Subject: back-support suit for care and warehouse staff

Dear design office,

Our members run care homes and small warehouses. Their staff lift people and boxes all day, often while leaning forward, and many go home with sore backs. We want a passive back-support suit, worn over work clothes, that helps the wearer to straighten up. It has no motor and no battery. We expect to need 10,000 a year.

One suit must adjust to wearers from 155 to 185 cm tall, with thighs of 45 to 60 cm. This first size is for waists of 85 to 95 cm. A short wearer and a tall one must get the same help. The suit should weigh no more than 650 g, or people will leave it in the locker.

In an ordinary lift, with the back bent by 55 degrees and the hips by 60, we want at least 10 Nm of help at the hips and at the low back. Expect up to 15 lifts a minute, for about two hours a day in total. The suit must still let people bend the back by 80 degrees and the hips by 105, both at once.

Staff also walk, drive and sit. They must be able to turn the help off and on quickly, without taking the suit off, and with it off they should hardly feel it.

Please allow for a pull of 250 N along the back when somebody stumbles or snatches at a load, and 225 N at either side of the waist from a hard tug. The suit goes through an ordinary washing machine. It must contain no metal, because it touches patients' skin and passes through security gates.

Kind regards,
Purchasing, staff equipment

## Design

**What a bend has to pay for**

Bending lengthens the path over the back and the seat. Elastic laid along that path stores work on the way down and returns it on the way up.

I take the back as turning about a point 90 mm in front of a strap on the spine, and the hips about a line 137 mm in front of the cloth on the seat. In the lift described, the path grows by 90 x 0.96 = 86 mm over the back and 137 x 1.05 = 143 mm over the seat. To give 10 Nm at the hips, the line must pull 10 / 0.137 = 73 N. I design for 90 degrees of back and 120 of hip, a little past the request.

**Cloth or frame**

A frame would carry the help through hinged tubes from chest to thigh. Two 0.8 m runs of 16 x 1 mm glass-fibre tube weigh 47 mm² x 1,600 mm x 0.0019 g/mm³ = 143 g, before hinges and springs. The frame would still need a harness, a belt and cuffs, and 650 g leaves no room for both. The suit is therefore cloth, webbing and elastic.

**Keeping the help equal for every height**

If the spine strap itself were elastic, setting it would change the length that stretches. With about 545 mm of elastic and 150 mm of adjustment, that length would run from 470 to 620 mm, and the shorter setting would be a third stiffer. So the spine strap is 38 mm webbing without stretch, and the elastic sits in two pairs of fixed length:

- Two back springs, 38 x 1.5 mm, have 318 mm free and take 60 N at twice their length: 2 x 60 / 318 = 0.38 N/mm.
- Two ribbed bands, 64 mm wide, run from the seat to the thighs. They have 227 mm free and take 110 N at twice their length: 2 x 110 / 227 = 0.97 N/mm.

In series they give 0.27 N/mm at every setting. A scale on the strap has five ticks, 50 mm apart, for wearers of 150 to 190 cm. A bought ladder lock holds the strap. Its middle bar stands above the thumb bar's lip, so the strap climbs at 40 degrees and its own pull presses the tail onto the lip.

**Where the upper end of the line goes**

The simple layout sews the back springs to the yoke. Then only the 229 mm over back and seat count: with these springs, 229 x 0.27 = 62 N, or 8.5 Nm at the hips, which is too little. The pull would also drag the yoke down the back. Shorter, stiffer springs that ended at the neck would have only about 130 mm free between their seams. The line would then have 0.47 N/mm, and 428 mm of growth at the end of the bend would pull 101 N on each spring. That is a stretch of 101 / 60 = 168%, and this elastic allows 140%.

Instead, the springs run over the shoulders to the chest, through a Y-shaped channel in the yoke's 4 mm foam. The channel is 40 mm wide, with smooth tricot on the wearer's side, so the springs slide and the yoke stays put. On the chest each spring joins a 20 mm webbing side strap, which passes under the arm to the low back. Bending draws these straps down the chest by an estimated 90 mm in the lift.

The line then grows by about 319 mm and pulls 86 N, which is 86 x 0.137 = 11.8 Nm at the two hips together. At the low back I estimate about 15 Nm. Both figures depend on that 90 mm, and leave out friction in the channel and the elastic's own loss on the way up. Losing 15% would use up the margin at the hips, so both must be tested on wearers, and heavier springs fitted if they fall short.

**At the end of the bend**

With the back at 90 degrees and the hips at 120, the growth is about 552 mm and the pull 150 N. Each elastic takes 75 N. That stretches the back springs by 75 / 60 = 125%, of the 140% they allow, and the bands by 68% of 120%. In the ordinary lift the springs reach about 72%, which is kinder to their life.

**Turning it off**

One release on the back would be out of reach. I put a bought side-release buckle on each side of the chest, where the spring meets the side strap. When pinched, the socket runs about 110 mm up, until a stiff polypropylene grip 48 mm wide stops at the 39 mm slot in the shoulder. The hand pulls the same grip to bring the socket back.

That slack frees a lean of 110 / 90 rad, or 70 degrees. Sitting takes 137 x 1.57 = 215 mm, so 105 mm of stretch is left, or 28 N. A longer run would need the slot further back over the shoulder, where the hand can't reach the grip. Opening the cuffs would free the rest, so I ask the buyer: may 28 N remain when seated, or will staff open their cuffs for a drive?

**Anchoring to the waist and thighs**

The side straps end on the upper tips of an X-shaped panel, whose two legs are tacked to the belt. Between the legs, a gusset joins the spine strap to the crossed bands and slides freely behind the panel. A panel sewn down all round would trap it.

The side straps try to lift the belt. Silicone gripper tapes on the lining resist this, and four glass-fibre stays, 12 x 1 x 140 mm, help to keep the back from folding. They bear 20 N each on end, or 80 N, while the side straps' upward pull reaches about 2 x 75 x sin 42° = 100 N at the end of the bend, so the belt may crumple there, and more so in a 250 N snatch, which lifts with 167 N. The stays must be thicker: at 1.5 mm they would bear 80 x 1.5³ = 270 N. Elastic V straps tighten the belt through a ring at each flank. Stretched by 70%, their two legs put 2 x 55 x 0.7 = 77 N on the ring. The pull strap doubles back through it, so the hand needs 38 N.

The belt's hook tape slides 204 mm along its loop field, for waists of 80 to 100 cm. The cuffs close the same way from 43 to 62 cm.

**Making 10,000 a year**

Every cloth piece is a flat pattern. Steel-rule dies cut most of them, together with the foam. The laser cuts the larger thin panels, the leg facings and the scale, and seals their synthetic edges. Webbing, elastic and binding come by the metre and are parted with a hot knife. Buckles, rings, sliders and stays are bought, since this volume doesn't justify moulds. There are no cables or hoses.

**Sewing order and repair**

1. Join the belt's back and wings, bind them, and add the tapes and tightening straps.
2. Sew the bands to the cuffs and baste them to the gusset, then tack the X panel over the gusset.
3. Put in the stays once the belt's load seams are sewn, so that those seams can't hit them, and close the lining.
4. Build the yoke with its springs.
5. Sew the spine strap to the gusset and both bands, drawn out below the panel. Lace it and finish the side straps.

Most fittings are captive in sewn loops or behind sewn ends, and a broken one means unpicking a seam. The chest strap's plug can be unlaced.

**Check against the request**

- **10,000 a year:** cut cloth and stock fittings suit it; the sewing hours a suit are still to be worked out; not costed.
- **Height 155 to 185 cm:** met, 150 to 190. The side straps must be reset with the spine strap.
- **Waist 85 to 95 cm:** met, 80 to 100.
- **Thigh 45 to 60 cm:** met for length, 43 to 62. On the thinnest thighs the 38 mm hook overhangs a narrower part of the loop by a few millimetres, so it must be cut narrower, or the cuff and its loop made wider.
- **Same help at every height:** met for the line's stiffness. Body shape will still vary the levers.
- **650 g:** estimated at 500 g. Adding up the pieces gives nearer 565 g; to be weighed.
- **10 Nm in a lift:** 11.8 Nm at the hips and about 15 at the back, both estimates to be tested.
- **Bend of 80 and 105 degrees together:** met by the elastics' range. Belt and cuffs fold against each other in a deep squat. On short wearers above all, the height buckle also comes down to the X panel's top edge and must slip in behind it without catching; to be tested.
- **15 lifts a minute:** elastic life to be tested, at 15 x 120 = 1,800 lifts a day; the buyer must say for how many days.
- **Off for walking, driving and sitting:** walking should be free. Sitting misses, with 28 N left. It also takes two pinches, one a side. Turning it on takes longer, since each plug has slid up to 150 mm down to its keeper and must be fetched back; to be timed.
- **250 N along the back:** the ladder lock holds 900 N, and each switch 500 N against 125. At 125 N each, the bands are at 114% of the 120% they allow, but the back springs would need 208% and allow 140%. They run to the end of their stretch, so they, the seams, the cuffs' closures and the belt, once its stays are thicker, must be tested. Plain elastic has no stated strength at the end of its stretch, and could give way there. The springs' elastic therefore has polyester yarns that lock at 140% and hold 500 N, as each switch does. So has the bands', locking at 120%, since a stumble with one leg forward can put most of the 250 N on one band; a snatch then ends in a harder jolt, whose peak has to be measured against the 250 N.
- **225 N at the waist:** the ring holds 900 N. Each leg of a V strap would take 112 N, which is past its 120% of stretch, so the V straps and hook tabs must be tested. The straps' elastic has such yarns too, locking at 120% and holding 450 N a leg, half of what the ring holds.
- **Washing:** to be tested.
- **No metal:** met, as every piece is cloth, foam, silicone, plastic or glass-fibre.

The weak spots are belt creep, pressure on the shoulders, where the springs pull down at front and back, and the force left when sitting. Creep and pressure must be measured in use: in the lift each shoulder carries about 2 x 43 = 86 N, and may need a wider pad.

**Before anyone works in it**

Nobody may work in the suit until the locking elastics have held their pulls. The buyer's answer on sitting is needed before the first order. The model that follows has no release for the last 28 N: if staff can accept neither that pull nor opened cuffs, another 105 mm of slack has to be found within the hand's reach.

design.py (build123d, millimetres) builds the pieces and their assembly, and ends with product, the parts list, where each made piece names the folder of its shop programs. Its other words: bodies: what moves as one, the first standing still; joins: how the copies of a body hold; joints: a tree, each at 0 in the pose drawn; after: joints that move first; holds_by: the pair that keeps a setting, or hand, or load; stops: copies that meet at the end of a range; order: each copy with the way it comes from, and how far; show: about six seconds of the product at work; stands: false if it is held, hung or bolted down; mounted: what a wall, door or bench holds; comes_out: pulls right out; slings: cloth or cord fast to two bodies; yearly: how many are made in a year; spec: the ratings, loads, sizes and flows of such a product; turn: leaves its place by turning; drives: what moves each axis. Part 1 of 2:

FILE: design.py
"""Passive back-support suit, belt size L, as it lies on a wearer of 170 cm who faces +y. The cuffs' lower edge is z = 0.

Every cloth piece is a flat pattern, laid on a form of flats and rolls; a lift is a layer's height above that form.
"""

import math
from functools import cache

from build123d import *


# ---------------------------------------------------------------- stock
SHELL_T = 0.5  # face cloth, lining mesh, overlays and tapes
PAD_T, PAD_GAP = 4, 1  # foam of the yoke, and the gap where its two pieces butt
WEB_T, HEAVY_T = 1, 1.5  # light and heavy webbing
HOOK_T, WOVEN_HOOK_T = 1, 2  # loop tape and moulded hook tape; the pull tabs have the taller woven hook
BIND_T, BIND_W, NARROW_BIND_W = 0.5, 8, 4  # binding, and how much of it lies on each face
INSET = BIND_W + 1.5  # overlays stop short of the binding
SEAM = 0.05  # between the two layers of a folded end
SLOT_PLAY = 1  # a slot is this much wider than its webbing
PINCH = 0.4  # a lip or slider presses this far into its strap
HOOK_SINK = 0.2  # and hooks into their loops
BAR_FLAT = 4  # a fitting's bars are this much deeper along the pull than they are thick
PATCH_PAST = 7  # a patch reaches this far past the end that it covers
CLIMB = 40  # in a ladder lock the standing leg rises from the lip at this angle, so that its own pull presses the tail onto the lip
DIVE = 40  # a strap that has gone round a bar comes down at this angle

# ---------------------------------------------------------------- the wearer's axes
TRUNK_AT = (0, -28, 290)  # base of the spine, 90 in front of the spine strap
HIP_X, HIP_Y, HIP_Z = 90, -8, 190  # 20 in front of the base of the spine
BACK_PULL, RING_PULL = 250, 225  # newtons at most: along the spine strap, and on a ring

# ---------------------------------------------------------------- back springs: two elastics that slide in a channel of the yoke's pad, one over the other
SPRING_W, SPRING_T, SPRING_X = 38, 1.5, 114  # x on the chest
SPRING_LIFTS = {1: SHELL_T, -1: SHELL_T + SPRING_T + WEB_T}  # right and left, with the buckle's loop between their ends
SPRING_LAP, SPRING_END_V = 40, 100  # sewn over so much at each end; where they end on the spine
SPRING_START, SPRING_TURN, SPRING_FORK_V, SPRING_R = 55, 198, 172, 70  # from the switch: front end and curve behind the shoulder; on the spine: where the two part
CHANNEL_W, SLOT_W = SPRING_W + 2 * SLOT_PLAY, SPRING_W + SLOT_PLAY
SLOT_RUN, SLOT_L, SLOT_RAMP = 168, 15, 8  # from the switch to the far edge of the slot on the shoulder

# ---------------------------------------------------------------- yoke and shoulder straps
YOKE_T = 2 * SHELL_T + PAD_T
YOKE_TOP = YOKE_T + SHELL_T
BACK_R, SHOULDER_R, RIB_R = 250, 50, 18
# Right half of the pattern as (u, v, corner radius), from the middle of the neck edge.
NECK_EDGE = [(75, -2, 28), (97, 110, 300)]
ARM_EDGE = [(166, 70, 200), (166, -10, 50), (116, -42, 150), (52, -122, 150), (49, -250, 300), (37, -315, 22)]
CHEST_INNER = [(61, 725, 200), (61, 590, 22), (112, 590, 60)]  # (x, z, radius) on the chest
CHEST_OUTER = [(137, 642, 30), (136, 725, 120)]
PAD_END_W, PAD_END_PAST = 46, 20  # the padded end runs on under the arm, and carries the side strap's keeper
VENTS = [(0, -28, 90, 20, 0), (0, -56, 50, 20, 0), (160, 208, 110, 16, 62), (282, 249, 96, 24, 15)]  # in the pad: u, v, length, width and slant
MOUTH_V, MOUTH_L = 69, 9  # on the spine: the buckle's loop comes out from under the centre panel's lower edge
REINFORCEMENT, REINFORCEMENT_END = [(25, -10, 2), (44, -70, 50), (35, -128, 150), (36, -228, 1.5), (25, -212, 1.5)], 22  # the centre panel, and half of its lower edge
BUCKLE_PATCH = [(22, -256, 1), (26, -215, 1), (36, -231, 5), (33, -306, 2)]
SHOULDER_SEAM, SHOULDER_TAPE_W, OVERLAY_L = [(62, 1), (124, -41)], 13, 75  # the overlay ends on top of the shoulder, round the spring's slot

# ---------------------------------------------------------------- spine strap and height buckle; v runs up the spine from the yoke's tip
SPINE_W = 38  # plain webbing: setting it changes no spring
STANDING = YOKE_TOP + SHELL_T  # lift of the standing leg
BAR_R, LIP_R, ANCHOR_R, ROOT_R = 3, 1.5, 2, 0.6  # middle bar, the thumb bar's lip, the bar in the springs' loop, and the middle bar's roots
LIP_Y = -(BAR_R + HEAVY_T + LIP_R)
BUCKLE_V, BUCKLE_LIFT = 50, STANDING + 2 * HEAVY_T + SEAM + LIP_R - PINCH  # under the middle bar, level with the lip
BAR_RISE = -LIP_Y * math.tan(math.radians(CLIMB)) + STANDING + HEAVY_T + BAR_R - BUCKLE_LIFT
BUCKLE_W, BUCKLE_END_W, BUCKLE_WALL = 49, 46, 3.2
BUCKLE_TOP, BUCKLE_FOOT, ANCHOR_Y = 16, -17, 9  # from the middle bar
THUMB_T, THUMB_NOTCH_R, THUMB_NOTCH = 4.5, 11, 3.5
LOOP_LIFT = YOKE_TOP + WEB_T
LOOP_DIVE, LOOP_RAMP = 60, (63, 68)  # into the mouth: the angle of its outer leg, and where its inner leg goes down
ANCHOR_Z = LOOP_LIFT + ANCHOR_R - BUCKLE_LIFT
BUCKLE_STEPS = [(BUCKLE_FOOT, -BAR_R - 0.7, 0), (-BAR_R - 0.7, BAR_R + 2, BAR_RISE), (BAR_R + 2, BUCKLE_TOP, ANCHOR_Z)]  # from, to, level of each bar
SPINE_DIVE_V, SPINE_DIVE, SPINE_LAP = -110, 17, 60  # behind the X panel it comes down onto the gusset
TAIL_FREE_V, TAIL_HANG, TAIL_LAP = 20, 7, 24  # the tail hangs clear of the hollow of the back
SCALE_W, SCALE_END_V, TICK_190_V, TICK_PITCH, TICK_W, TICK_DEPTH = 11, -75, -48, 50, 0.9, 0.3
TICK_L = SCALE_W - 3  # the ticks stop short of the tape's two stitched edges
TAB_V, TAB_T = -102, 2
TAB = [(22, 0, 5), (29, -33, 6), (13, -58, 5)]
HEIGHT_TRAVEL = 2 * TICK_PITCH  # each way: wearers of 150 to 190 cm
BUCKLE_DRAW, GUSSET_TRAVEL = 330, (-260, 75)  # in use: the buckle down from the yoke, the gusset down and up over the belt

# ---------------------------------------------------------------- side straps and support switches
SIDE_W, SIDE_START, SIDE_SLOPE, TIP_PATCH = 20, (78, 94), 42, (23, 25)
SIDE_R, SIDE_CURVE, SIDE_LIFT = (42, 60), 28, YOKE_TOP + SPRING_T + WEB_T  # onto loin and flank; its curve and its height on the pad
SIDE_TAIL_END, HEM = 94, 17  # the tail ends this far from the X panel, in a hem that can't pass the ladder lock
SWITCH_Z, SWITCH_SLANT, SWITCH_OUT, SWITCH_LAP = 678, 6, 22, 30  # the switch tape is sewn back on itself over its lap
SWITCH_GRIP, SWITCH_GRIP_Y = (48, 18), 35  # under the tape's lap
KEEPER_AT, KEEPER_W, KEEPER_FOOT, KEEPER_GAP = 240, 15, 7, 0.5  # from the X panel; its gap is over the strap and its tail

# ---------------------------------------------------------------- side-release buckles for 20 mm webbing: the two switches and the chest strap's
CLASP_W, CLASP_H, CLASP_WALL, CLASP_MOUTH, CLASP_DEPTH = 27, 8, 1.2, -11, 25
CLASP_STRAP = -3.5  # the upper face of a standing leg, from the buckle's middle
EYE_Y, EYE_R = 21, 2  # the socket's bar
LADDER_Y, LADDER_R, LADDER_LIP_R, CLASP_END = -20, 2, 1, -28  # the plug's middle bar, lip and end
PRONG_T, BARB_Y, BARB = 2, 3, 1.2

# ---------------------------------------------------------------- chest strap
RAIL_X, RAIL_TOP_Z, RAIL_W, RAIL_RISE, RAIL_FOOT, RAIL_RAMP, CHEST_TRAVEL = 79, 714, 15, 2.5, 12, 5, 80
SLIDER_L, SLIDER_WALL, SLIDER_H, SLIDER_BAR_X, SLIDER_BAR_R, LIP_L, LIP_GAP = 26, 2, 4.7, 14, 1.25, 10, 5
CHEST_W, CHEST_LOOP_SPAN, CHEST_LAP, CHEST_TAIL = 20, 34, 18, 72  # the ladder lock sets the rails from 140 to 215 apart

# ---------------------------------------------------------------- belt; its wings and V straps are elastic
WAIST_Z, BELT_T, SPACER_T = 262, 1.5, 1
# Flats round the waist: bearing from the back, distance, lean
BELT_FACES = [(0, 108, 13, 0), (28, 132, 11, 130), (56, 150, 9, 40), (90, 156, 8, 55), (135, 140, 4, 90), (180, 108, 0, 55), (225, 140, 4, 55)]
OVERLAP = BELT_T + 2 * HOOK_T  # the right wing lies this far outside the left
BELT_EDGE = [(105, 88, 150), (180, 66, 200), (285, 92, 500), (514, 185, 25), (556, 88, 25), (250, -38, 900), (75, -84, 400)]
WING_SEAM_U, SEAM_TAPE_W = 112, 24
LINING_U = 195  # the lining laps far onto each wing, and carries the grip strips
STAY_W, STAY_T, STAY_L, STAYS = 12, 1, 140, [(17, 2, 3), (76, 2, 1)]  # u, v and splay: each stands between two upright seams
GRIP_W, UPPER_GRIP, LOWER_GRIP = 14, [(100, 64), (190, 44)], [(90, -56), (190, -30)]
FRONT_Z, CLOSURE_H = 254, 64
BELT_LOOP, BELT_HOOK, TAB_FIELD = (-160, 100), (44, 100), (-125, 100)  # from the middle of the front, along the wing
ANCHOR_COVER, COVER_AT, ANCHOR_TOP = (34, 106), (40, 5), 48  # a cover lies over each V strap's two ends
AUX_W, AUX_LIFT, V_SPREAD, V_END_U, V_STRETCH = 50, BELT_T + SHELL_T, 11, 32, 0.7
RING_AT, RING_TILT, RING_R, RING_FLAT, RING_SPAN, RING_SLOT, RING_END = (27, 15), 3, 2, 5, 9, 55, 5
RING_PATCH = (16, 33)  # along the V strap, from the ring
# The tabs are drawn pulled on by their whole travel, with the V straps stretched; on a slimmer waist one hooks onto the other's back
PULL_SEWN, PULL_END_X, PULL_TAB, PULL_LAP, PULL_HOOK, PULL_TRAVEL = 64, 58, (56, 54), 14, (48, 36), 50

# ---------------------------------------------------------------- bands and cuffs
BAND_W, BAND_T, BAND_AT, BAND_SPLAY, BAND_L, SEAT_R = 64, 2, (36.5, -88.5), 22, 146, 70
BAND_HIDDEN = 126  # the bands cross behind the gusset and are sewn only over their top 30, which leaves 227 to stretch
RIBS, RIB_PITCH, RIB_W, RIB_H = 10, 4.8, 2.2, 0.6
BAND_PATCH, BAND_BACKING = (66, 25), (58, 15)  # inside the cuff
CUFF_AT, CUFF_T, CUFF_BIND_W = (94, -24, 35), 1, 6
CUFF_FACES = [(-7, 80, -3), (70, 86, -1), (112, 83, -1), (180, 92, -2), (246, 85, -3), (282, 85, -3)]  # the first, which carries the tongue, is as wide as the band
CUFF_R, CUFF_REAR_R = 70, 42
CUFF_OVERLAP = CUFF_T + 2 * HOOK_T
TONGUE = [(-37, 19, 7), (-34, 30, 7), (30, 46, 7), (41, 37, 22)]  # it rises from the cuff's upper edge, and the band ends behind it
CUFF_EDGE = [(-390, -10, 18), (-274, 6, 600), (-105, 6, 200), *TONGUE, (146, 34, 600), (310, 11, 18),
             (303, -43, 18), (146, -22, 600), (-10, -30, 600), (-115, -39, 900), (-268, -51, 900), (-380, -68, 18)]
CUFF_HOOK = ((267, -10), -8, (56, 38))  # middle, slant and size
CUFF_LOOP_END, CUFF_LOOP_INSET = -131, 8  # drawn shut at 55 cm; the whole hook lands on thighs of 43 to 62

# ---------------------------------------------------------------- X panel and gusset; v runs up from the waist
# The X panel is tacked to the belt by its two legs only; between them the gusset and the spine strap slide behind it.
X_PLY, X_T, X_BACKING_W = 1, 1.5, 96
GUSSET_T, GUSSET_LIFT = 1.5, AUX_LIFT + 2 * WEB_T + 2 * BAND_T + 2 * SHELL_T
X_LIFT, X_SPINE_LIFT = GUSSET_LIFT + GUSSET_T + HEAVY_T + SHELL_T, STANDING + HEAVY_T + BIND_T
X_EDGE = [(18, 88, 60), (81, 122, 9), (104, 89, 9), (30, 33, 32), (87, -37, 300), (118, -73, 4), (83, -77, 12)]
X_ARCH = (0, -25, 100)
HOLLOW_R, X_ARM_R = 50, 60
X_LEG_U, X_LEG_R, X_LEG_TURN, X_FOOT_R, X_FOOT_U, X_FACING_U = 66, 16, 52, 8, 94, 52
GUSSET = [(36, 52, 10), (39, 5, 40), (69, -71, 7)]
GUSSET_TIP = (0, -104, 12)

FAR = 2000  # beyond every pattern


# ================================================================ forms for cloth
# Cloth lies in flats and rolls, without its creases and stitches
class Form:
    """A flat of the surface that cloth lies on, with the rolls that lead on to further flats."""

    def __init__(self, frame):
        self.frame = frame.location if isinstance(frame, Plane) else frame
        self.rolls = []

    def plane(self, lift=0):
        return Plane(self.frame).offset(lift)

    def roll(self, start, way, radius, angle, side=0):
        """Rolls on from the line through start, square to way; a negative radius is hollow. Gives the next flat."""
        self.rolls.append(Roll(self.frame, Vector(start), Vector(way).normalized(), radius, angle, side))
        return self.rolls[-1].next

    def onto(self, plane, radius, side=0):
        """Rolls on until it lies in that plane."""
        there = Plane(self.frame.inverse() * plane.location)
        lean = Vector(there.z_dir.X, there.z_dir.Y)
        way = lean.normalized() * math.copysign(1, radius)
        angle = math.atan2(lean.length, there.z_dir.Z)
        crease = there.origin.dot(there.z_dir) / way.dot(there.z_dir)
        return self.roll(way * (crease - abs(radius) * math.tan(angle / 2)), way, radius, math.degrees(angle), side)

    def looped(self, v, way, bar_r, thick, bar_flat=0):
        """Goes round a bar that lies under it at v, and comes back to lie on itself."""
        if bar_flat:
            back = self.roll((0, v), (0, way), bar_r, 180).roll((0, v + way * (math.pi * bar_r + bar_flat)), (0, way), bar_r, DIVE)
        else:
            back = self.roll((0, v), (0, way), bar_r, 180 + 0.75 * DIVE)
        return back.onto(flipped(self.plane(-SEAM)), -2.5 * thick)

    def doubled_over(self, start, way, radius, thick):
        """Folds back at start, to lie on its own upper face."""
        return self.roll(start, way, -radius - thick, 180 + 0.75 * DIVE).onto(flipped(self.plane(2 * thick + SEAM)), 1.5 * thick)

    def laced(self, v, bar_r, lip_r, thick):
        """Passes a ladder lock's lip, climbs round the middle bar at v, and comes back between lip and standing leg. Gives the tail."""
        reach = bar_r + thick + lip_r
        climbing = self.roll((0, v - reach), (0, 1), bar_r, CLIMB)
        bar = self.point(Vector(0, v), -bar_r - reach * math.tan(math.radians(CLIMB)))
        return climbing.roll(climbing.spot(bar), (0, 1), bar_r, 270 - CLIMB).onto(flipped(self.plane(-SEAM)), -lip_r - thick)

    def stepped(self, start, end, rise, radius):
        """Climbs or falls to another level between two values of v."""
        radius = math.copysign(radius, -rise)
        return self.onto(ramp(self.plane(), (start, 0), (end, rise)), radius).onto(self.plane(rise), -radius)

    def lifted(self, lift, copy=None, shift=Vector()):
        """The same form, further out. Webbing that crosses a roll at a slant is straight only along its middle layer."""
        copy = copy or Form(self.plane(lift))
        for roll in self.rolls:
            flat = copy.roll(roll.start + shift, roll.way, roll.radius + lift, roll.angle, roll.side)
            roll.next.lifted(lift, flat, shift + roll.way * roll.length * lift / roll.radius)
        return copy

    def spot(self, point):
        """Where a point over this flat lies in the pattern."""
        p = (self.frame.inverse() * Location(Vector(point))).position
        return Vector(p.X, p.Y)

    def fork(self, point, way):
        """Where a straight run over this flat, carried on in the pattern, meets u = 0."""
        a, b = self.spot(point), self.spot(Vector(point) + way)
        return a - (b - a) * a.X / (b.X - a.X)

    def zones(self, faces):
        """Cuts a pattern's faces up: each part with the flat or roll that it lies on."""
        for roll in self.rolls:
            beyond, faces = parted(faces, roll.beyond(0))
            past, rolled = parted(beyond, roll.beyond(roll.length))
            yield from ((roll, face) for face in rolled)
            if past:
                yield from roll.next.zones(past)
        yield from ((self, face) for face in faces)

    def zone(self, p):
        for roll in self.rolls:
            if roll.run(p) > 0 and p.X * roll.side >= 0:
                return roll if roll.run(p) < roll.length else roll.next.zone(p)
        return self

    def point(self, p, lift=0):
        return (self.frame * Pos(p.X, p.Y, lift)).position

    def at(self, u, v, lift=0):
        return self.zone(Vector(u, v)).point(Vector(u, v), lift)

    def tangent(self, u, v, lift=0):
        """The plane that touches the form there."""
        here = self.at(u, v, lift)
        return Plane(here, self.at(u + 0.5, v, lift) - self.at(u - 0.5, v, lift), self.at(u, v, lift + 1) - here)

    def lay(self, face, lift):
        return face.moved(self.frame * Pos(0, 0, lift))

    def wall(self, edge, low, high):
        return Face.extrude(edge, (0, 0, high - low)).moved(self.frame * Pos(0, 0, low))


class Roll:
    """A strip of a cylinder between two flats. side: 1 or -1 if it takes only that half of the pattern."""

    def __init__(self, frame, start, way, radius, angle, side):
        self.start, self.way, self.along, self.radius, self.angle, self.side = start, way, Vector(-way.Y, way.X), radius, angle, side
        self.length = abs(radius) * math.radians(angle)
        centre = start - Vector(0, 0, radius)
        self.drum = Plane(frame * Plane(centre, way, (0, 0, 1)).location)  # its y is the roll's axis
        turn = Location((0, 0, 0), self.along, math.copysign(angle, radius))
        self.next = Form(frame * Pos(centre) * turn * Pos(-centre - way * self.length))

    def run(self, p):
        return p.dot(self.way) - self.start.dot(self.way)

    def spread(self, p):
        return p.dot(self.along) - self.start.dot(self.along)

    def beyond(self, run):
        line = self.start + self.way * run
        half = Face(Wire.make_polygon([line + self.along * a + self.way * b for a, b in ((FAR, 0), (-FAR, 0), (-FAR, FAR), (FAR, FAR))]))
        return half & Face.make_rect(2 * FAR, 2 * FAR, Plane((self.side * FAR, 0, 0))) if self.side else half

    def point(self, p, lift=0):
        turn, r = self.run(p) / self.radius, self.radius + lift
        return Vector(r * math.sin(turn), self.spread(p), r * math.cos(turn)).transform(self.drum.reverse_transform)

    @cache
    def curve(self, edge, lift):
        chord = edge @ 1 - edge @ 0
        if edge.geom_type == GeomType.LINE and abs(chord.dot(self.way)) < 1e-6:
            return Edge.make_line(self.point(edge @ 0, lift), self.point(edge @ 1, lift))
        if edge.geom_type == GeomType.LINE and abs(chord.dot(self.along)) < 1e-6:
            return Edge.make_three_point_arc(*(self.point(edge @ t, lift) for t in (0, 0.5, 1)))
        shares = [(1 - math.cos(math.pi * k / 20)) / 2 for k in range(21)]
        return Edge.make_spline([self.point(edge @ t, lift) for t in shares], parameters=shares, tol=1e-9)

    def lay(self, face, lift):
        middle, half = self.spread(face.center()), face.bounding_box().diagonal
        spot = lambda run, across: self.point(self.start + self.way * run + self.along * (middle + across), lift)
        arc = Edge.make_three_point_arc(*(spot(self.length / 2 + k * (self.length / 2 + abs(self.radius) / 10), -half) for k in (-1, 0, 1)))
        drum = Face.extrude(arc, spot(0, half) - spot(0, -half))
        rim, *holes = (Wire([self.curve(edge, lift) for edge in wire.edges()]) for wire in (face.outer_wire(), *face.inner_wires()))
        skin = min(drum.split_by_perimeter(rim, Keep.BOTH), key=lambda part: len(part.edges()))
        for hole in holes:
            skin = max(skin.split_by_perimeter(hole, Keep.BOTH), key=lambda part: part.area)
        return skin

    def wall(self, edge, low, high):
        return Face.make_surface_from_curves(self.curve(edge, low), self.curve(edge, high))


def parted(faces, tool):
    """The faces inside the tool, and those outside."""
    return [[f for part in map(keep, faces) if part for f in part.faces()] for keep in (lambda f: f & tool, lambda f: f - tool)]


def facing(bearing, lean, through):
    """A plane that faces the back at bearing 0 and the right at 90; with a lean it faces upward."""
    a, b = math.radians(bearing), math.radians(lean)
    return Plane(through, (math.cos(a), math.sin(a), 0), (math.sin(a) * math.cos(b), -math.cos(a) * math.cos(b), math.sin(b)))


def around(centre, bearing, distance, lean):
    return facing(bearing, lean, Vector(centre) + Vector(0, -distance).rotate(Axis.Z, bearing))


def flipped(plane):
    return Plane(plane.origin, -plane.x_dir, -plane.z_dir)


def ramp(plane, low, high):
    """The plane that climbs from (v, lift) to (v, lift) over another."""
    return Plane(plane.location * Pos(0, *low) * Rot(math.degrees(math.atan((high[1] - low[1]) / (high[0] - low[0]))), 0, 0))


def across(frame):
    """The same place on the left of the body."""
    p = Plane(frame)
    return Plane((-p.origin.X, p.origin.Y, p.origin.Z), (p.x_dir.X, -p.x_dir.Y, -p.x_dir.Z), (-p.z_dir.X, p.z_dir.Y, p.z_dir.Z)).location


def skins(pattern, form, lifts, walls):
    """A pattern's faces at each lift, and a wall along each (edges, low, high)."""
    zones = list(form.zones(pattern.faces()))
    faces = [zone.lay(face, lift) for zone, face in zones for lift in lifts]
    for edges, low, high in walls:
        rim = Compound(edges)
        faces += [zone.wall(edge, low, high) for zone, face in zones for edge in face.edges() if rim.distance_to(edge @ 0.5) < 1e-5]
    return [face.moved(form.frame.inverse()) for face in faces]


def draped(pattern, form, lift, thick):
    """The solid that a pattern becomes on a form, in the coordinates of the form's first flat."""
    return Solid(Shell(skins(pattern, form, (lift, lift + thick), [(pattern.edges(), lift, lift + thick)])))


def cloth(pattern, form, lift, thick, marks=None):
    """A cut piece. It keeps its pattern for the cutting room."""
    with BuildPart() as piece:
        add(draped(pattern, form, lift, thick), clean=False)
        for mark in marks.faces() if marks else ():
            add(draped(mark, form, lift + thick - TICK_DEPTH, 2 * TICK_DEPTH), clean=False, mode=Mode.SUBTRACT)
    part = piece.part
    part.cutting = dict(pattern=pattern, form=form, lift=lift, thick=thick, marks=marks, hand=1)
    return part


def binding(pattern, form, lift, thick, width=BIND_W):
    """Tape folded round the edge of a pattern."""
    outer, inner = offset(pattern, BIND_T), offset(pattern, -width)
    low, high = lift - BIND_T, lift + thick + BIND_T
    outside = skins(outer - inner, form, (low, high), [(outer.edges(), low, high), (inner.edges(), low, lift), (inner.edges(), lift + thick, high)])
    inside = skins(pattern - inner, form, (lift, lift + thick), [(pattern.edges(), lift, lift + thick)])
    with BuildPart() as tape:
        add(Solid(Shell(outside + inside)), clean=False)
    return tape.part


def left_hand(right):
    with BuildPart() as piece:
        add(right.solid().mirror(Plane.YZ), clean=False)
    part = piece.part
    if hasattr(right, "cutting"):
        part.cutting = {**right.cutting, "hand": -1}
    return part


def outline(corners):
    """A pattern through corners (u, v, radius)."""
    with BuildSketch() as pattern:
        with BuildLine():
            FilletPolyline(*[c[:2] for c in corners], radius=[c[2] for c in corners], close=True)
        make_face()
    return pattern.sketch


def end_patch(width, length, drop):
    """Covers a strap's end, which lies at v = 0, and slopes down onto what the strap is sewn to."""
    step = Form(Plane.XY)
    step.onto(ramp(Plane.XY, (-0.5, 0), (-math.sqrt((PATCH_PAST - 0.5) ** 2 - drop**2) - 0.5, -drop)), 2)
    return cloth(patch(width, length, 1.5, (0, length / 2 - PATCH_PAST)), step, 0, SHELL_T)


def both_halves(right, *middle):
    return [*right, *middle, *[(-u, v, r) for u, v, r in reversed(right)]]


def length_of(width, start, end):
    """A length of webbing along v."""
    with BuildSketch() as pattern:
        with Locations((0, (start + end) / 2)):
            Rectangle(width, abs(end - start))
    return pattern.sketch


def ribbon(width, points, radius):
    """A pattern of one width along straight runs, with a curve between each two."""
    ways = [(b - a).normalized() for a, b in zip(points, points[1:])]

    def edge(aside):
        for p, a, b in zip(points, ways[:1] + ways, ways + ways[-1:]):
            corner = p + (a + b).rotate(Axis.Z, 90) * aside / (1 + a.dot(b))
            yield corner.X, corner.Y, 0 if a is b else radius - aside * math.copysign(1, a.cross(b).Z)

    return outline([*edge(width / 2), *reversed(list(edge(-width / 2)))])


def bridge(width, span, rise, slope, foot, thick):
    """Webbing that stands clear of the cloth over a span, between two sewn feet."""
    form = Form(Plane.XY)
    feet = [form.onto(ramp(Plane.XY, (way * span / 2, 0), (way * (span / 2 + slope), -rise)), 0.8 * slope).onto(Plane.XY.offset(-rise), -0.9 * slope) for way in (1, -1)]
    end = feet[0].spot((0, span / 2 + slope + foot, 0)).Y
    return cloth(length_of(width, -end, end), form, 0, thick)


def patch(width, length, radius, middle=(0, 0), slant=0):
    with BuildSketch() as pattern:
        with Locations(middle):
            RectangleRounded(width, length, radius, rotation=slant)
    return pattern.sketch


# ================================================================ the forms of the suit
SPINE = facing(0, -6, (0, -123, 460))
NAPE = facing(0, 28, (0, -89, 765))
CHEST = facing(180, 26, (0, 32, 745))
SEAT = facing(0, -35, (0, -142, 145))
X_ARM = facing(20, -6, (80, -115, 365))
LOIN, FLANK = around((0, 0, 430), 55, 154, -2), around((0, 0, 500), 86, 155, 3)
FLAT = Form(Plane.XY)


def shoulder(side):
    return facing(side * 90, 68, (side * 82, -30, 775))


def ribs(side=1):
    return facing(side * 137, -10, (side * 147, 50, 575))


def on_spine(v):
    return SPINE.from_local_coords((0, v, 0))


def on_chest(x, z):
    return Vector(x, CHEST.origin.Y - (z - CHEST.origin.Z) * CHEST.z_dir.Z / CHEST.z_dir.Y, z)


def belt_face(k, lift=0, side=1):
    bearing, distance, lean, _ = BELT_FACES[k]
    return around((0, 0, WAIST_Z), side * bearing, distance, lean).offset(lift)


def cuff_face(k, lift=0):
    return around(CUFF_AT, *CUFF_FACES[k]).offset(lift)


YOKE = Form(NAPE)
YOKE_STEM = YOKE.onto(SPINE, BACK_R)
YOKE_SHOULDER, YOKE_CHEST, YOKE_END = {}, {}, {}
for side, flank in ((1, FLANK), (-1, Plane(across(FLANK.location)))):
    YOKE_SHOULDER[side] = YOKE.onto(shoulder(side), SHOULDER_R, side)
    YOKE_CHEST[side] = YOKE_SHOULDER[side].onto(CHEST, SHOULDER_R)
    YOKE_END[side] = YOKE_CHEST[side].onto(ribs(side), RIB_R).onto(flank.offset(-SIDE_LIFT), RIB_R)

BELT, BELT_FRONT = Form(belt_face(0)), {}
for side in (1, -1):
    flat = BELT
    for k in range(1, len(BELT_FACES)):
        lift = OVERLAP if side > 0 and k >= 4 else 0
        flat = flat.onto(belt_face(k, lift, side), BELT_FACES[k][3] + lift)
        if k == 5:
            BELT_FRONT[side] = flat

LOIN_ROLL = BELT.rolls[0]
COVER = Form(BELT.frame * Pos(*COVER_AT) * Rot(0, 0, math.degrees(math.asin(LOIN_ROLL.way.Y))))
COVER.roll((-LOIN_ROLL.run(Vector(COVER_AT)), 0), (1, 0), LOIN_ROLL.radius, LOIN_ROLL.angle)

X_PANEL = Form(belt_face(0, X_LIFT))
X_UPPER = X_PANEL.onto(SPINE.offset(X_SPINE_LIFT), -HOLLOW_R)
X_TIP = X_UPPER.onto(X_ARM, X_ARM_R)
X_UPPER.onto(Plane(across(X_ARM.location)), X_ARM_R)
X_FOOT_LIFT = AUX_LIFT + BIND_T + SHELL_T
for side in (1, -1):
    flat = X_PANEL.roll((side * X_LEG_U, 0), (side, 0), X_LEG_R, X_LEG_TURN).onto(BELT.tangent(side * X_FOOT_U, 0, X_FOOT_LIFT), -X_FOOT_R)
    flat.onto(belt_face(1, X_FOOT_LIFT, side), BELT_FACES[1][3] + X_FOOT_LIFT)

# The spine strap is laced through the height buckle. Its foot crosses the gusset's binding, where the scale tape ends, and lies on the gusset.
SPINE_STRAP = Form(flipped(SPINE.offset(STANDING + HEAVY_T)))
HANGING = SPINE.location * Pos(0, TAIL_FREE_V, STANDING + HEAVY_T + SEAM) * Rot(-TAIL_HANG, 0, 0) * Pos(0, -TAIL_FREE_V)
TAIL = SPINE_STRAP.laced(BUCKLE_V, BAR_R, LIP_R, HEAVY_T).onto(Plane(HANGING), -60)
GUSSET_AT = belt_face(0, GUSSET_LIFT).location
flat = SPINE_STRAP.roll((0, SPINE_DIVE_V), (0, -1), -12, SPINE_DIVE).onto(flipped(Plane(GUSSET_AT).offset(GUSSET_T + BIND_T + SHELL_T + HEAVY_T)), 6)
GUSSET_TOP_V = flat.spot((GUSSET_AT * Pos(0, GUSSET[0][1])).position).Y
flat.stepped(GUSSET_TOP_V - NARROW_BIND_W - 2, GUSSET_TOP_V - NARROW_BIND_W - 7, BIND_T + SHELL_T, 8)

# The buckle's loop goes round the anchor bar, and both its legs go down into the mouth: the long one between the springs, the short one onto the long.
BUCKLE_LOOP, LOOP_INSIDE = Form(flipped(SPINE.offset(LOOP_LIFT))), SPRING_LIFTS[-1]
LOOP_LONG = BUCKLE_LOOP.stepped(*LOOP_RAMP, LOOP_LIFT - LOOP_INSIDE, 2.5)
LOOP_LONG.onto(flipped(NAPE.offset(LOOP_INSIDE)), -BACK_R - LOOP_INSIDE)
flat = BUCKLE_LOOP.roll((0, BUCKLE_V + ANCHOR_Y), (0, -1), ANCHOR_R, 180).roll((0, BUCKLE_V + ANCHOR_Y - math.pi * ANCHOR_R - BAR_FLAT), (0, -1), ANCHOR_R, LOOP_DIVE)
LOOP_SHORT = flat.onto(SPINE.offset(LOOP_INSIDE + SEAM), -2.2 * WEB_T)

# A switch tape is sewn round its socket's bar and onto a back spring. The spring lies on the shoulder strap, and enters the channel on top of the shoulder.
ON_PAD = Plane(facing(180, 26, on_chest(SPRING_X, SWITCH_Z)).location * Pos(0, 0, YOKE_TOP) * Rot(0, 0, SWITCH_SLANT))
SWITCH = ON_PAD.location * Pos(0, 0, SIDE_LIFT - YOKE_TOP - CLASP_STRAP)
SWITCH_TAPE = Form(ON_PAD.offset(SPRING_T))
SWITCH_TAPE_END = SWITCH_TAPE.doubled_over((0, EYE_Y), (0, -1), EYE_R, WEB_T)
SWITCH_TAPE.onto(shoulder(1).offset(YOKE_TOP + SPRING_T), SHOULDER_R + YOKE_TOP + SPRING_T)
SPRINGS, SPRING_STEMS = {}, {}  # both forms are drawn for the right side
for side, lift in SPRING_LIFTS.items():
    SPRINGS[side] = Form(ON_PAD)
    SPRING_SHOULDER = SPRINGS[side].onto(shoulder(1).offset(YOKE_TOP), SHOULDER_R + YOKE_TOP)
    flat = SPRING_SHOULDER.stepped(SLOT_RUN - 2 - SLOT_RAMP, SLOT_RUN - 2, lift - YOKE_TOP, 5)
    SPRING_STEMS[side] = flat.onto(NAPE.offset(lift), SHOULDER_R + lift).onto(SPINE.offset(lift), BACK_R + lift)

# A side strap runs from the X panel under the arm and through its keeper, is laced through the plug, and lies back along itself.
SIDE_AT = X_TIP.frame * Pos(*SIDE_START, X_T + BIND_T) * Rot(0, 0, SIDE_SLOPE - 90)
SIDE_FACES = [(ribs().offset(SIDE_LIFT), RIB_R + SIDE_LIFT), (FLANK, RIB_R + SIDE_LIFT), (LOIN, SIDE_R[1]), (Plane(SIDE_AT).offset(WEB_T), SIDE_R[0])]
SIDE_STRAP = Form(flipped(ON_PAD.offset(SIDE_LIFT - YOKE_TOP)))
SIDE_LEG, SIDE_TAIL = [SIDE_STRAP], [SIDE_STRAP.laced(LADDER_Y, LADDER_R, LADDER_LIP_R, WEB_T)]
for face, radius in SIDE_FACES:
    SIDE_LEG.append(SIDE_LEG[-1].onto(flipped(face), -radius))
for face, radius in SIDE_FACES[:-1]:
    SIDE_TAIL.append(SIDE_TAIL[-1].onto(face.offset(SEAM), radius + SEAM))
SIDE_FOOT, SIDE_CORNER = SIDE_LEG[-1].spot(SIDE_AT.position), SIDE_LEG[-1].fork(SIDE_AT.position, Plane(SIDE_AT).y_dir)


def on_side_strap(run):
    """The place on the side strap's upper face, so far from the X panel; y runs up the strap."""
    way = (SIDE_CORNER - SIDE_FOOT).normalized()
    p = SIDE_FOOT + way * run
    return flipped(Plane(SIDE_STRAP.zone(p).frame * Pos(p) * Rot(0, 0, Vector(0, 1).get_signed_angle(way, Vector(0, 0, 1)))))


KEEPER = on_side_strap(KEEPER_AT).offset(WEB_T + KEEPER_GAP).location
SIDE_END = on_side_strap(SIDE_TAIL_END)
HEM_AT, HEM_CORNER = SIDE_TAIL[-1].spot(SIDE_END.origin), SIDE_TAIL[-1].fork(SIDE_END.origin, SIDE_END.y_dir)
SIDE_HEM = SIDE_TAIL[-1].doubled_over(HEM_AT, HEM_AT - HEM_CORNER, 1.2 * WEB_T, WEB_T)

# The chest strap's buckle lies across the chest, its socket to the right; v runs that way from the buckle's middle.
RAIL_HALF = (CHEST_TRAVEL + LIP_L) / 2 + RAIL_RAMP + RAIL_FOOT
RAIL_AT = facing(180, 26, on_chest(RAIL_X, RAIL_TOP_Z)).location * Pos(0, -RAIL_HALF, YOKE_T + RAIL_RISE)
SLIDER_AT = RAIL_AT * Pos(0, 0, HEAVY_T / 2)
CHEST_RIGHT_V = EYE_Y + CHEST_LOOP_SPAN
CHEST_LEFT_V = CHEST_RIGHT_V - 2 * (RAIL_X - SLIDER_BAR_X)
CLASP_AT = SLIDER_AT * Pos(SLIDER_BAR_X + CHEST_RIGHT_V, 0, -SLIDER_BAR_R - CLASP_STRAP) * Rot(0, 0, 90)
CHEST_LOOP = Form(flipped(Plane(CLASP_AT).offset(CLASP_STRAP)))
CHEST_LOOP_ENDS = [CHEST_LOOP.looped(CHEST_RIGHT_V, 1, SLIDER_BAR_R, WEB_T, BAR_FLAT), CHEST_LOOP.looped(EYE_Y, -1, EYE_R, WEB_T)]
CHEST_STRAP = Form(CHEST_LOOP.frame)
flat = CHEST_STRAP.laced(LADDER_Y, LADDER_R, LADDER_LIP_R, WEB_T)
CHEST_TAIL_V = flat.spot((CLASP_AT * Pos(0, CLASP_END)).position).Y
flat.roll((0, CHEST_TAIL_V + 2), (0, 1), -20, 9)
CHEST_STRAP_END = CHEST_STRAP.looped(CHEST_LEFT_V, -1, SLIDER_BAR_R, WEB_T, BAR_FLAT)

# At each flank the V strap goes round the ring's rear bar, and the pull strap round its front bar; v runs forward.
RING = belt_face(2, AUX_LIFT + WEB_T + RING_R).location * Pos(*RING_AT) * Rot(0, 0, RING_TILT - 90)
V_WALK = math.pi * (RING_R + WEB_T) * math.tan(math.radians(V_SPREAD))  # along the bar, as it goes round
V_STRAP = Form(RING * Pos(V_WALK / 2, -RING_SPAN / 2, -RING_R - WEB_T) * Rot(0, 0, V_SPREAD))
V_UPPER = V_STRAP.roll((0, 0), Vector(0, 1).rotate(Axis.Z, -V_SPREAD), -(RING_R + WEB_T), 180).onto(flipped(belt_face(1, AUX_LIFT + 2 * WEB_T + SEAM)), -35)
V_UPPER = V_UPPER.onto(flipped(belt_face(0, AUX_LIFT + 2 * WEB_T + SEAM)), -(BELT_FACES[1][3] + AUX_LIFT + 2 * WEB_T + SEAM))
V_LOWER = V_STRAP.onto(belt_face(1, AUX_LIFT), BELT_FACES[2][3] + AUX_LIFT).onto(belt_face(0, AUX_LIFT), BELT_FACES[1][3] + AUX_LIFT)
V_RUN = V_STRAP.lifted(WEB_T / 2)

PULL_TOP = OVERLAP + BELT_T + HOOK_T + WOVEN_HOOK_T - HOOK_SINK
PULL_STRAP = Form(RING * Pos(0, RING_SPAN / 2, -RING_R - WEB_T))
PULL_FRONT = PULL_STRAP.roll((0, 0), (0, -1), -(RING_R + WEB_T), 180).onto(flipped(belt_face(3, BELT_T + 2 * WEB_T + 1)), -44)
for k in (4, 5):
    PULL_FRONT = PULL_FRONT.onto(flipped(belt_face(k, PULL_TOP)), -(BELT_FACES[k][3] + PULL_TOP))
PULL_STRAP.onto(belt_face(3, BELT_T), BELT_FACES[3][3] - 8)


def reach(flat, x):
    """How far along v a strap has run when its middle, on that flat, comes to x."""
    origin = flat.point(Vector(0, 0))
    return (x - origin.X) / (flat.point(Vector(0, 1)).X - origin.X)


V_ENDS = reach(V_LOWER, V_END_U), reach(V_UPPER, V_END_U)
V_SEWN = 2 * (COVER_AT[0] + ANCHOR_COVER[0] / 2 - V_END_U + RING_PATCH[1] - RING_PATCH[0])  # both legs are stitched under the cover and the ring patch, and don't stretch there
V_CUT = round(V_SEWN + (V_ENDS[1] - V_ENDS[0] - V_SEWN) / (1 + V_STRETCH))
PULL_END = reach(PULL_FRONT, PULL_END_X)
PULL_TAB_AT = flipped(Plane(PULL_FRONT.frame * Pos(0, PULL_END, 0))).location

# The left band lies over the right one, and each ends behind its cuff's tongue; both forms are drawn for the right side.
BANDS, BAND_ENDS = {}, {}
for side, layer in ((1, 2), (-1, 1)):
    BANDS[side] = Form(belt_face(0, GUSSET_LIFT - BIND_T - layer * BAND_T).location * Pos(*BAND_AT) * Rot(0, 0, BAND_SPLAY))
    BAND_ENDS[side] = BANDS[side].onto(SEAT, SEAT_R).onto(cuff_face(0, -BIND_T - BAND_T), -12).frame * Pos(0, -BAND_L) * Rot(0, 180, 0)

# The outer end of a cuff laps over the inner one at the front of the thigh
CUFF = Form(cuff_face(0))
CUFF.onto(cuff_face(1), CUFF_REAR_R).onto(cuff_face(2, CUFF_OVERLAP), CUFF_R - 4).onto(cuff_face(3, CUFF_OVERLAP), CUFF_R + CUFF_OVERLAP)
flat = CUFF.onto(cuff_face(5), CUFF_REAR_R)
for k in (4, 3, 2):
    flat = flat.onto(cuff_face(k), CUFF_R)


# ================================================================ yoke
@cache
def yoke_pattern():
    chest = lambda edge: [(*tuple(YOKE_CHEST[1].spot(on_chest(x, z)))[:2], r) for x, z, r in edge]
    end = [(*tuple(YOKE_END[1].spot((KEEPER * Pos(k * PAD_END_W / 2, -PAD_END_PAST)).position))[:2], 12) for k in (1, -1)]
    return outline(both_halves([*NECK_EDGE, *chest(CHEST_INNER), *end, *chest(CHEST_OUTER), *ARM_EDGE]))


def on_shoulder(run):
    """Where the right back spring lies in the yoke's pattern, so far from its switch."""
    return YOKE_SHOULDER[1].spot(SPRING_SHOULDER.point(Vector(0, run)))


def on_stem(v):
    return YOKE_STEM.spot(on_spine(v))


SLOT_SLANT = (on_shoulder(0) - on_shoulder(SLOT_RUN)).get_signed_angle(Vector(0, 1))


@cache
def channel_pattern():
    """The Y in which the two back springs slide."""
    with BuildSketch() as pattern:
        add(ribbon(CHANNEL_W, [on_shoulder(SLOT_RUN - SLOT_L), on_shoulder(SPRING_TURN), on_stem(SPRING_FORK_V), on_stem(MOUTH_V - MOUTH_L)], SPRING_R))
        mirror(about=Plane.YZ)
    return pattern.sketch


@cache
def slots():
    """Where the channel opens: on each shoulder, and under the centre panel's lower edge."""
    with BuildSketch() as pattern:
        add(patch(SLOT_W, SLOT_L, 1, on_shoulder(SLOT_RUN - SLOT_L / 2), SLOT_SLANT))
        mirror(about=Plane.YZ)
        add(patch(SLOT_W, MOUTH_L + 1, 1, on_stem(MOUTH_V - (MOUTH_L - 1) / 2)))
    return pattern.sketch


def make_yoke_lining():  # smooth, so that the springs slide on it and the yoke stays on the shoulders
    return cloth(yoke_pattern(), YOKE, 0, SHELL_T)


@cache
def pad_patterns():
    """The two foams that leave the channel between them, with their vents: the wedge below the neck, and the pad round it."""
    with BuildSketch() as pattern:
        add(patch(2 * CHANNEL_W, PAD_GAP, 0.1, on_shoulder(SLOT_RUN - SLOT_L + PAD_GAP / 2) + Vector(-CHANNEL_W, 0).rotate(Axis.Z, SLOT_SLANT), SLOT_SLANT))
        for u, v, length, width, slant in VENTS:
            with Locations((u, v)):
                SlotOverall(length, width, rotation=slant)
        mirror(about=Plane.YZ)
        add(channel_pattern())
    return (yoke_pattern() - pattern.sketch).faces().sort_by(SortBy.AREA)


def make_yoke_wedge():
    return cloth(pad_patterns()[0], YOKE, SHELL_T, PAD_T)


def make_yoke_pad():
    return cloth(pad_patterns()[1], YOKE, SHELL_T, PAD_T)


def make_yoke_face():
    with BuildSketch() as pattern:
        add(yoke_pattern())
        add(slots(), mode=Mode.SUBTRACT)
    return cloth(pattern.sketch, YOKE, YOKE_T - SHELL_T, SHELL_T)


def make_yoke_binding():
    return binding(yoke_pattern(), YOKE, 0, YOKE_T)


def make_yoke_reinforcement():
    """The centre panel, stitched to the face alone before the yoke is closed. Its lower edge is left open: it is the mouth's lip."""
    return cloth(outline(both_halves([*REINFORCEMENT, (REINFORCEMENT_END, on_stem(MOUTH_V).Y, 1.5)])), YOKE, YOKE_T, SHELL_T)


def yoke_overlay(region):
    """What lies on the yoke's face in that region, inside the binding."""
    with BuildSketch() as pattern:
        add(yoke_pattern())
        offset(amount=-INSET)
        add(region, mode=Mode.INTERSECT)
        add(slots(), mode=Mode.SUBTRACT)
    return cloth(pattern.sketch, YOKE, YOKE_T, SHELL_T)


def past_shoulder_seam(start, end):
    a, b = (Vector(p) for p in SHOULDER_SEAM)
    along = (b - a).normalized()
    ahead = along.rotate(Axis.Z, 90)
    return outline([(*tuple(p)[:2], 0) for p in (a + ahead * start, b + along * end + ahead * start, b + along * end + ahead * end, a - along * end + ahead * end)])


def make_buckle_patch():
    return yoke_overlay(outline(both_halves(BUCKLE_PATCH)))


@cache
def make_right_shoulder_tape():
    return yoke_overlay(past_shoulder_seam(0, SHOULDER_TAPE_W))


def make_left_shoulder_tape():
    return left_hand(make_right_shoulder_tape())


@cache
def make_right_shoulder_overlay():
    return yoke_overlay(past_shoulder_seam(SHOULDER_TAPE_W + 1, OVERLAY_L))


def make_left_shoulder_overlay():
    return left_hand(make_right_shoulder_overlay())


# ================================================================ back springs and height setting
def back_spring(side):
    """Straight elastic, which eases round the channel's two curves."""
    foot, fork = (SPRING_STEMS[side].spot(on_spine(v)) for v in (SPRING_END_V, SPRING_FORK_V))
    return cloth(ribbon(SPRING_W, [Vector(0, SPRING_START), Vector(0, SPRING_TURN), fork, foot], SPRING_R), SPRINGS[side], 0, SPRING_T)


def make_right_back_spring():
    return back_spring(1)


def make_left_back_spring():
    return left_hand(back_spring(-1))


def make_buckle_loop():
    """Its short leg is bar-tacked to the long one, and that is box-stitched between the ends of the two back springs."""
    ends = LOOP_LONG.spot(on_spine(SPRING_END_V + SPRING_LAP)).Y, LOOP_SHORT.spot(on_spine(SPRING_END_V - 1)).Y
    return cloth(length_of(SPINE_W, *ends), BUCKLE_LOOP, 0, WEB_T)


def make_height_buckle():
    """Stock ladder lock for 38 mm webbing. The middle bar stands above the lip; lifting the thumb bar frees the tail."""
    half_l, sag = (BUCKLE_TOP - BUCKLE_FOOT) / 2, (BUCKLE_W - BUCKLE_END_W) / 2
    bow = (half_l**2 + sag**2) / (2 * sag)
    centre, sole = (BUCKLE_W / 2 - bow, BUCKLE_FOOT + half_l, 0), STANDING - BUCKLE_LIFT
    thumb_top, tape_way = THUMB_T - LIP_R, (SCALE_W + SLOT_PLAY) / 2

    def drum(radius, level, draft):
        """The cone that a rail's face lies on: it has that radius at that level, and widens upward by the draft."""
        grow = BUCKLE_W * math.tan(math.radians(draft))
        return Pos(centre) * Pos(0, 0, level) * Cone(radius - grow, radius + grow, 2 * BUCKLE_W, rotation=(0, 0, 180), mode=Mode.PRIVATE)

    def thumb_bar(lip):
        with BuildSketch(Plane.YZ) as section:
            with BuildLine():
                nose = CenterArc((LIP_Y, 0), lip, -90, 90)
                FilletPolyline(nose @ 1, (LIP_Y, thumb_top), (BUCKLE_FOOT + 0.2, thumb_top), (BUCKLE_FOOT + 0.2, -lip), nose @ 0, radius=[1.2, 1.2, 0.6])
            make_face()
        return section.sketch

    with BuildSketch(Plane.YZ) as hump:
        with BuildLine():
            FilletPolyline((BUCKLE_FOOT, thumb_top + 0.3), (0, BAR_RISE + BAR_R + 2.5), (BUCKLE_TOP, 2), (BUCKLE_TOP, sole), (BUCKLE_FOOT, sole), radius=[3, 12, 3, 2.5, 2.5], close=True)
        make_face()
    halves = []
    for way, keep in ((-1, Keep.TOP), (1, Keep.BOTTOM)):
        with BuildPart() as half:
            extrude(hump.sketch, BUCKLE_W, dir=(1, 0, 0))
            add(drum(bow, 0, 2 * way), mode=Mode.INTERSECT)
            fillet(half.faces().sort_by(Axis.X)[-1].edges(), 0.8)
            split(bisect_by=Plane.XY, keep=keep)
        halves.append(half.part)
    with BuildPart() as side_rail:
        add(halves)
        for start, end, level in BUCKLE_STEPS:
            window = Pos(0, (start + end) / 2) * Box(FAR, end - start, FAR, mode=Mode.PRIVATE)
            for draft in (3, -3):
                add(drum(bow - BUCKLE_WALL, level, draft) & window, mode=Mode.SUBTRACT)
    with BuildPart() as buckle:
        with BuildSketch(Plane.XY.offset(BAR_RISE)) as middle_bar:
            with BuildLine():
                root, flare = BUCKLE_W / 2 - BUCKLE_WALL + 0.3, BAR_R + ROOT_R
                FilletPolyline((0, 0), (0, BAR_R), (root, BAR_R), (root, flare), (BUCKLE_W / 2, flare), (BUCKLE_W / 2, 0), radius=[0, 0, ROOT_R - 0.05, 0, 0, 0], close=True)
            make_face()
        revolve(middle_bar.sketch, Axis((0, 0, BAR_RISE), (1, 0, 0)))
        with BuildSketch(Plane.YZ) as anchor_bar:
            with Locations((ANCHOR_Y + BAR_FLAT / 2, ANCHOR_Z)):
                SlotCenterToCenter(BAR_FLAT, 2 * ANCHOR_R)
        extrude(anchor_bar.sketch, BUCKLE_W / 2)
        extrude(thumb_bar(LIP_R - SHELL_T - PINCH), tape_way, dir=(1, 0, 0))  # the lip grips at either side of the scale tape
        extrude(Pos(tape_way, 0, 0) * thumb_bar(LIP_R), BUCKLE_W / 2, dir=(1, 0, 0))
        with Locations(centre):
            Cylinder(bow - BUCKLE_WALL / 2, BUCKLE_W, mode=Mode.INTERSECT)
        add(side_rail.part)
        mirror(about=Plane.YZ)
        with Locations((0, BUCKLE_FOOT - THUMB_NOTCH_R + THUMB_NOTCH, 0)):
            Cylinder(THUMB_NOTCH_R, BUCKLE_W, mode=Mode.SUBTRACT)
    return buckle.part


def on_tail(v):
    return TAIL.spot((HANGING * Pos(0, v)).position).Y


def make_spine_strap():
    return cloth(length_of(SPINE_W, GUSSET_TOP_V - SPINE_LAP, on_tail(TAB_V - TAIL_LAP)), SPINE_STRAP, 0, HEAVY_T)

def make_height_scale():
    """Tape with ticks for wearers of 190 down to 150 cm; the one that is entering the buckle's slot is the setting. The webbing under it takes the pull."""
    with BuildSketch() as ticks:
        with Locations(*[(0, on_tail(TICK_190_V) - k * TICK_PITCH) for k in range(5)]):
            Rectangle(TICK_L, TICK_W)
    return cloth(length_of(SCALE_W, GUSSET_TOP_V - NARROW_BIND_W, on_tail(SCALE_END_V)), SPINE_STRAP, HEAVY_T, SHELL_T, ticks.sketch)


def make_tab():
    return cloth(outline(both_halves(TAB)), FLAT, 0, TAB_T)


def make_tab_binding():
    return binding(outline(both_halves(TAB)), FLAT, 0, TAB_T, NARROW_BIND_W)


def make_tab_hook():
    """Once the height is set, the tail is tucked in behind the X panel, and this hooks it to the standing leg's loop face."""
    with BuildSketch() as pattern:
        add(outline(both_halves(TAB)))
        offset(amount=-NARROW_BIND_W - 0.5)
        with Locations((0, -TAIL_LAP - 0.5)):
            Rectangle(FAR, FAR, align=(Align.CENTER, Align.MAX), mode=Mode.INTERSECT)
    return cloth(pattern.sketch, FLAT, -HOOK_T, HOOK_T)


# ================================================================ X panel and gusset
@cache
def x_pattern():
    return outline(both_halves(X_EDGE, X_ARCH))


def make_x_panel_core():
    return cloth(x_pattern(), X_PANEL, 0, X_PLY)


def make_x_panel_face():
    return cloth(x_pattern(), X_PANEL, X_PLY, X_T - X_PLY)


def make_x_panel_backing():  # the gusset and the spine strap slide on it
    with BuildSketch() as pattern:
        add(x_pattern())
        offset(amount=-INSET)
        Rectangle(X_BACKING_W, FAR, mode=Mode.INTERSECT)
    return cloth(pattern.sketch, X_PANEL, -SHELL_T, SHELL_T)


def make_x_panel_binding():
    return binding(x_pattern(), X_PANEL, 0, X_T)


@cache
def make_right_leg_facing():  # under the leg, out to its tip, which is bar-tacked to the belt through all its plies
    with BuildSketch() as pattern:
        add(x_pattern())
        offset(amount=-1)
        with Locations((X_FACING_U, X_ARCH[1])):
            Rectangle(FAR, FAR, align=(Align.MIN, Align.MAX), mode=Mode.INTERSECT)
    return cloth(pattern.sketch, X_PANEL, -BIND_T - SHELL_T, SHELL_T)


def make_left_leg_facing():
    return left_hand(make_right_leg_facing())


def make_gusset():
    return cloth(outline(both_halves(GUSSET, GUSSET_TIP)), FLAT, 0, GUSSET_T)


def make_gusset_backing():  # one box stitch goes through spine strap, gusset, backing and both bands
    with BuildSketch() as pattern:
        add(outline(both_halves(GUSSET, GUSSET_TIP)))
        offset(amount=-NARROW_BIND_W - 0.5)
    return cloth(pattern.sketch, FLAT, -SHELL_T, SHELL_T)


def make_gusset_binding():
    return binding(outline(both_halves(GUSSET, GUSSET_TIP)), FLAT, 0, GUSSET_T, NARROW_BIND_W)


# ================================================================ side straps and support switches
@cache
def make_right_side_strap():
    """Straight webbing, which twists a little under the arm; it is drawn with a curve in its own plane"""
    end = SIDE_HEM.spot(SIDE_END.origin + SIDE_END.y_dir * HEM)
    return cloth(ribbon(SIDE_W, [SIDE_FOOT, SIDE_CORNER, HEM_CORNER, end], SIDE_CURVE), SIDE_STRAP, 0, WEB_T)


def make_left_side_strap():
    return left_hand(make_right_side_strap())


def make_tip_patch():
    return end_patch(*TIP_PATCH, WEB_T + BIND_T)


def make_strap_keeper():  # its feet are tacked through the yoke's binding; the side strap and its tail slide through it
    return bridge(KEEPER_W, SIDE_W + 2, SIDE_LIFT - YOKE_T - BIND_T + WEB_T + KEEPER_GAP, 4, KEEPER_FOOT, WEB_T)


@cache
def make_right_switch_tape():
    end = SWITCH_TAPE_END.spot(ON_PAD.from_local_coords((0, EYE_Y + SWITCH_LAP, 0))).Y
    return cloth(length_of(SIDE_W, end, SPRING_START + SPRING_LAP), SWITCH_TAPE, 0, WEB_T)


def make_left_switch_tape():
    return left_hand(make_right_switch_tape())


def make_switch_grip():
    """A stiff tab by which the hand draws the socket down to its plug. It is wider than the shoulder's slot, and stops there when the switch is off."""
    return cloth(patch(*SWITCH_GRIP, 7), FLAT, 0, SPRING_T)


@cache
def make_buckle_socket():
    """Socket of a side-release buckle, with the bar for a sewn loop of 20 mm webbing."""
    with BuildPart() as socket:
        with BuildSketch() as plan:
            with Locations((0, CLASP_MOUTH)):
                RectangleRounded(CLASP_W, EYE_Y + EYE_R + 1 - CLASP_MOUTH, 2, align=(Align.CENTER, Align.MIN))
            with Locations((0, CLASP_MOUTH + CLASP_DEPTH + 2)):
                Rectangle(SIDE_W + SLOT_PLAY, FAR, align=(Align.CENTER, Align.MIN), mode=Mode.SUBTRACT)
            with Locations(*[(k * CLASP_W / 2, BARB_Y) for k in (1, -1)]):  # the barbs stand in these windows
                Rectangle(9, 10, align=(Align.CENTER, Align.MIN), mode=Mode.SUBTRACT)
        extrude(plan.sketch, CLASP_H / 2, both=True)
        with Locations((0, CLASP_MOUTH, 0)):
            Box(CLASP_W - 2 * CLASP_WALL, 2 * CLASP_DEPTH, CLASP_H - 2 * CLASP_WALL, mode=Mode.SUBTRACT)
        with Locations((0, EYE_Y, CLASP_STRAP + EYE_R)):
            Cylinder(EYE_R, SIDE_W + 2 * SLOT_PLAY, rotation=(0, 90, 0))
    return socket.part


@cache
def make_buckle_plug():
    """Plug of a side-release buckle: two barbed prongs, a guide between them, and a ladder lock for 20 mm webbing."""
    root, side = CLASP_MOUTH - 0.2, CLASP_W / 2 - CLASP_WALL - 0.2
    tip, reach = CLASP_MOUTH + CLASP_DEPTH - 1.5, LADDER_R + WEB_T + LADDER_LIP_R
    with BuildPart() as plug:
        with BuildSketch() as frame:
            with Locations((0, root)):
                RectangleRounded(CLASP_W, root - CLASP_END, 2, align=(Align.CENTER, Align.MAX))
            with Locations((0, root - 4)):
                Rectangle(SIDE_W + SLOT_PLAY, FAR, align=(Align.CENTER, Align.MAX), mode=Mode.SUBTRACT)
        extrude(frame.sketch, CLASP_H / 2, both=True)
        with BuildSketch() as prongs:
            Polygon((side - PRONG_T, root - 1), (side, root - 1), (side, BARB_Y + 0.1), (side + 0.2 + BARB, BARB_Y + 0.1), (side + 0.2 + BARB, BARB_Y + 4),
                    (side - 1, tip), (side - PRONG_T, tip), align=None)
            mirror(about=Plane.YZ)
            with Locations((0, root - 1)):
                Rectangle(5, tip - root + 1, align=(Align.CENTER, Align.MIN))
        extrude(prongs.sketch, CLASP_H / 2 - CLASP_WALL - 0.15, both=True)
        with BuildSketch(Plane.YZ) as bars:
            with Locations((LADDER_Y, CLASP_STRAP + LADDER_R + reach * math.tan(math.radians(CLIMB)))):
                Circle(LADDER_R)
            with Locations((LADDER_Y - reach - 1.5, CLASP_STRAP + SEAM + WEB_T + LADDER_LIP_R - PINCH)):
                SlotCenterToCenter(3, 2 * LADDER_LIP_R)
        extrude(bars.sketch, SIDE_W / 2 + SLOT_PLAY, both=True)
    return plug.part


def make_switch_socket():
    return make_buckle_socket()


def make_switch_plug():
    return make_buckle_plug()


# ================================================================ chest strap
def make_chest_rail():
    """It stands clear of the shoulder strap between its two sewn feet; the ramps stop the slider."""
    return bridge(RAIL_W, CHEST_TRAVEL + LIP_L, RAIL_RISE, RAIL_RAMP, RAIL_FOOT, HEAVY_T)
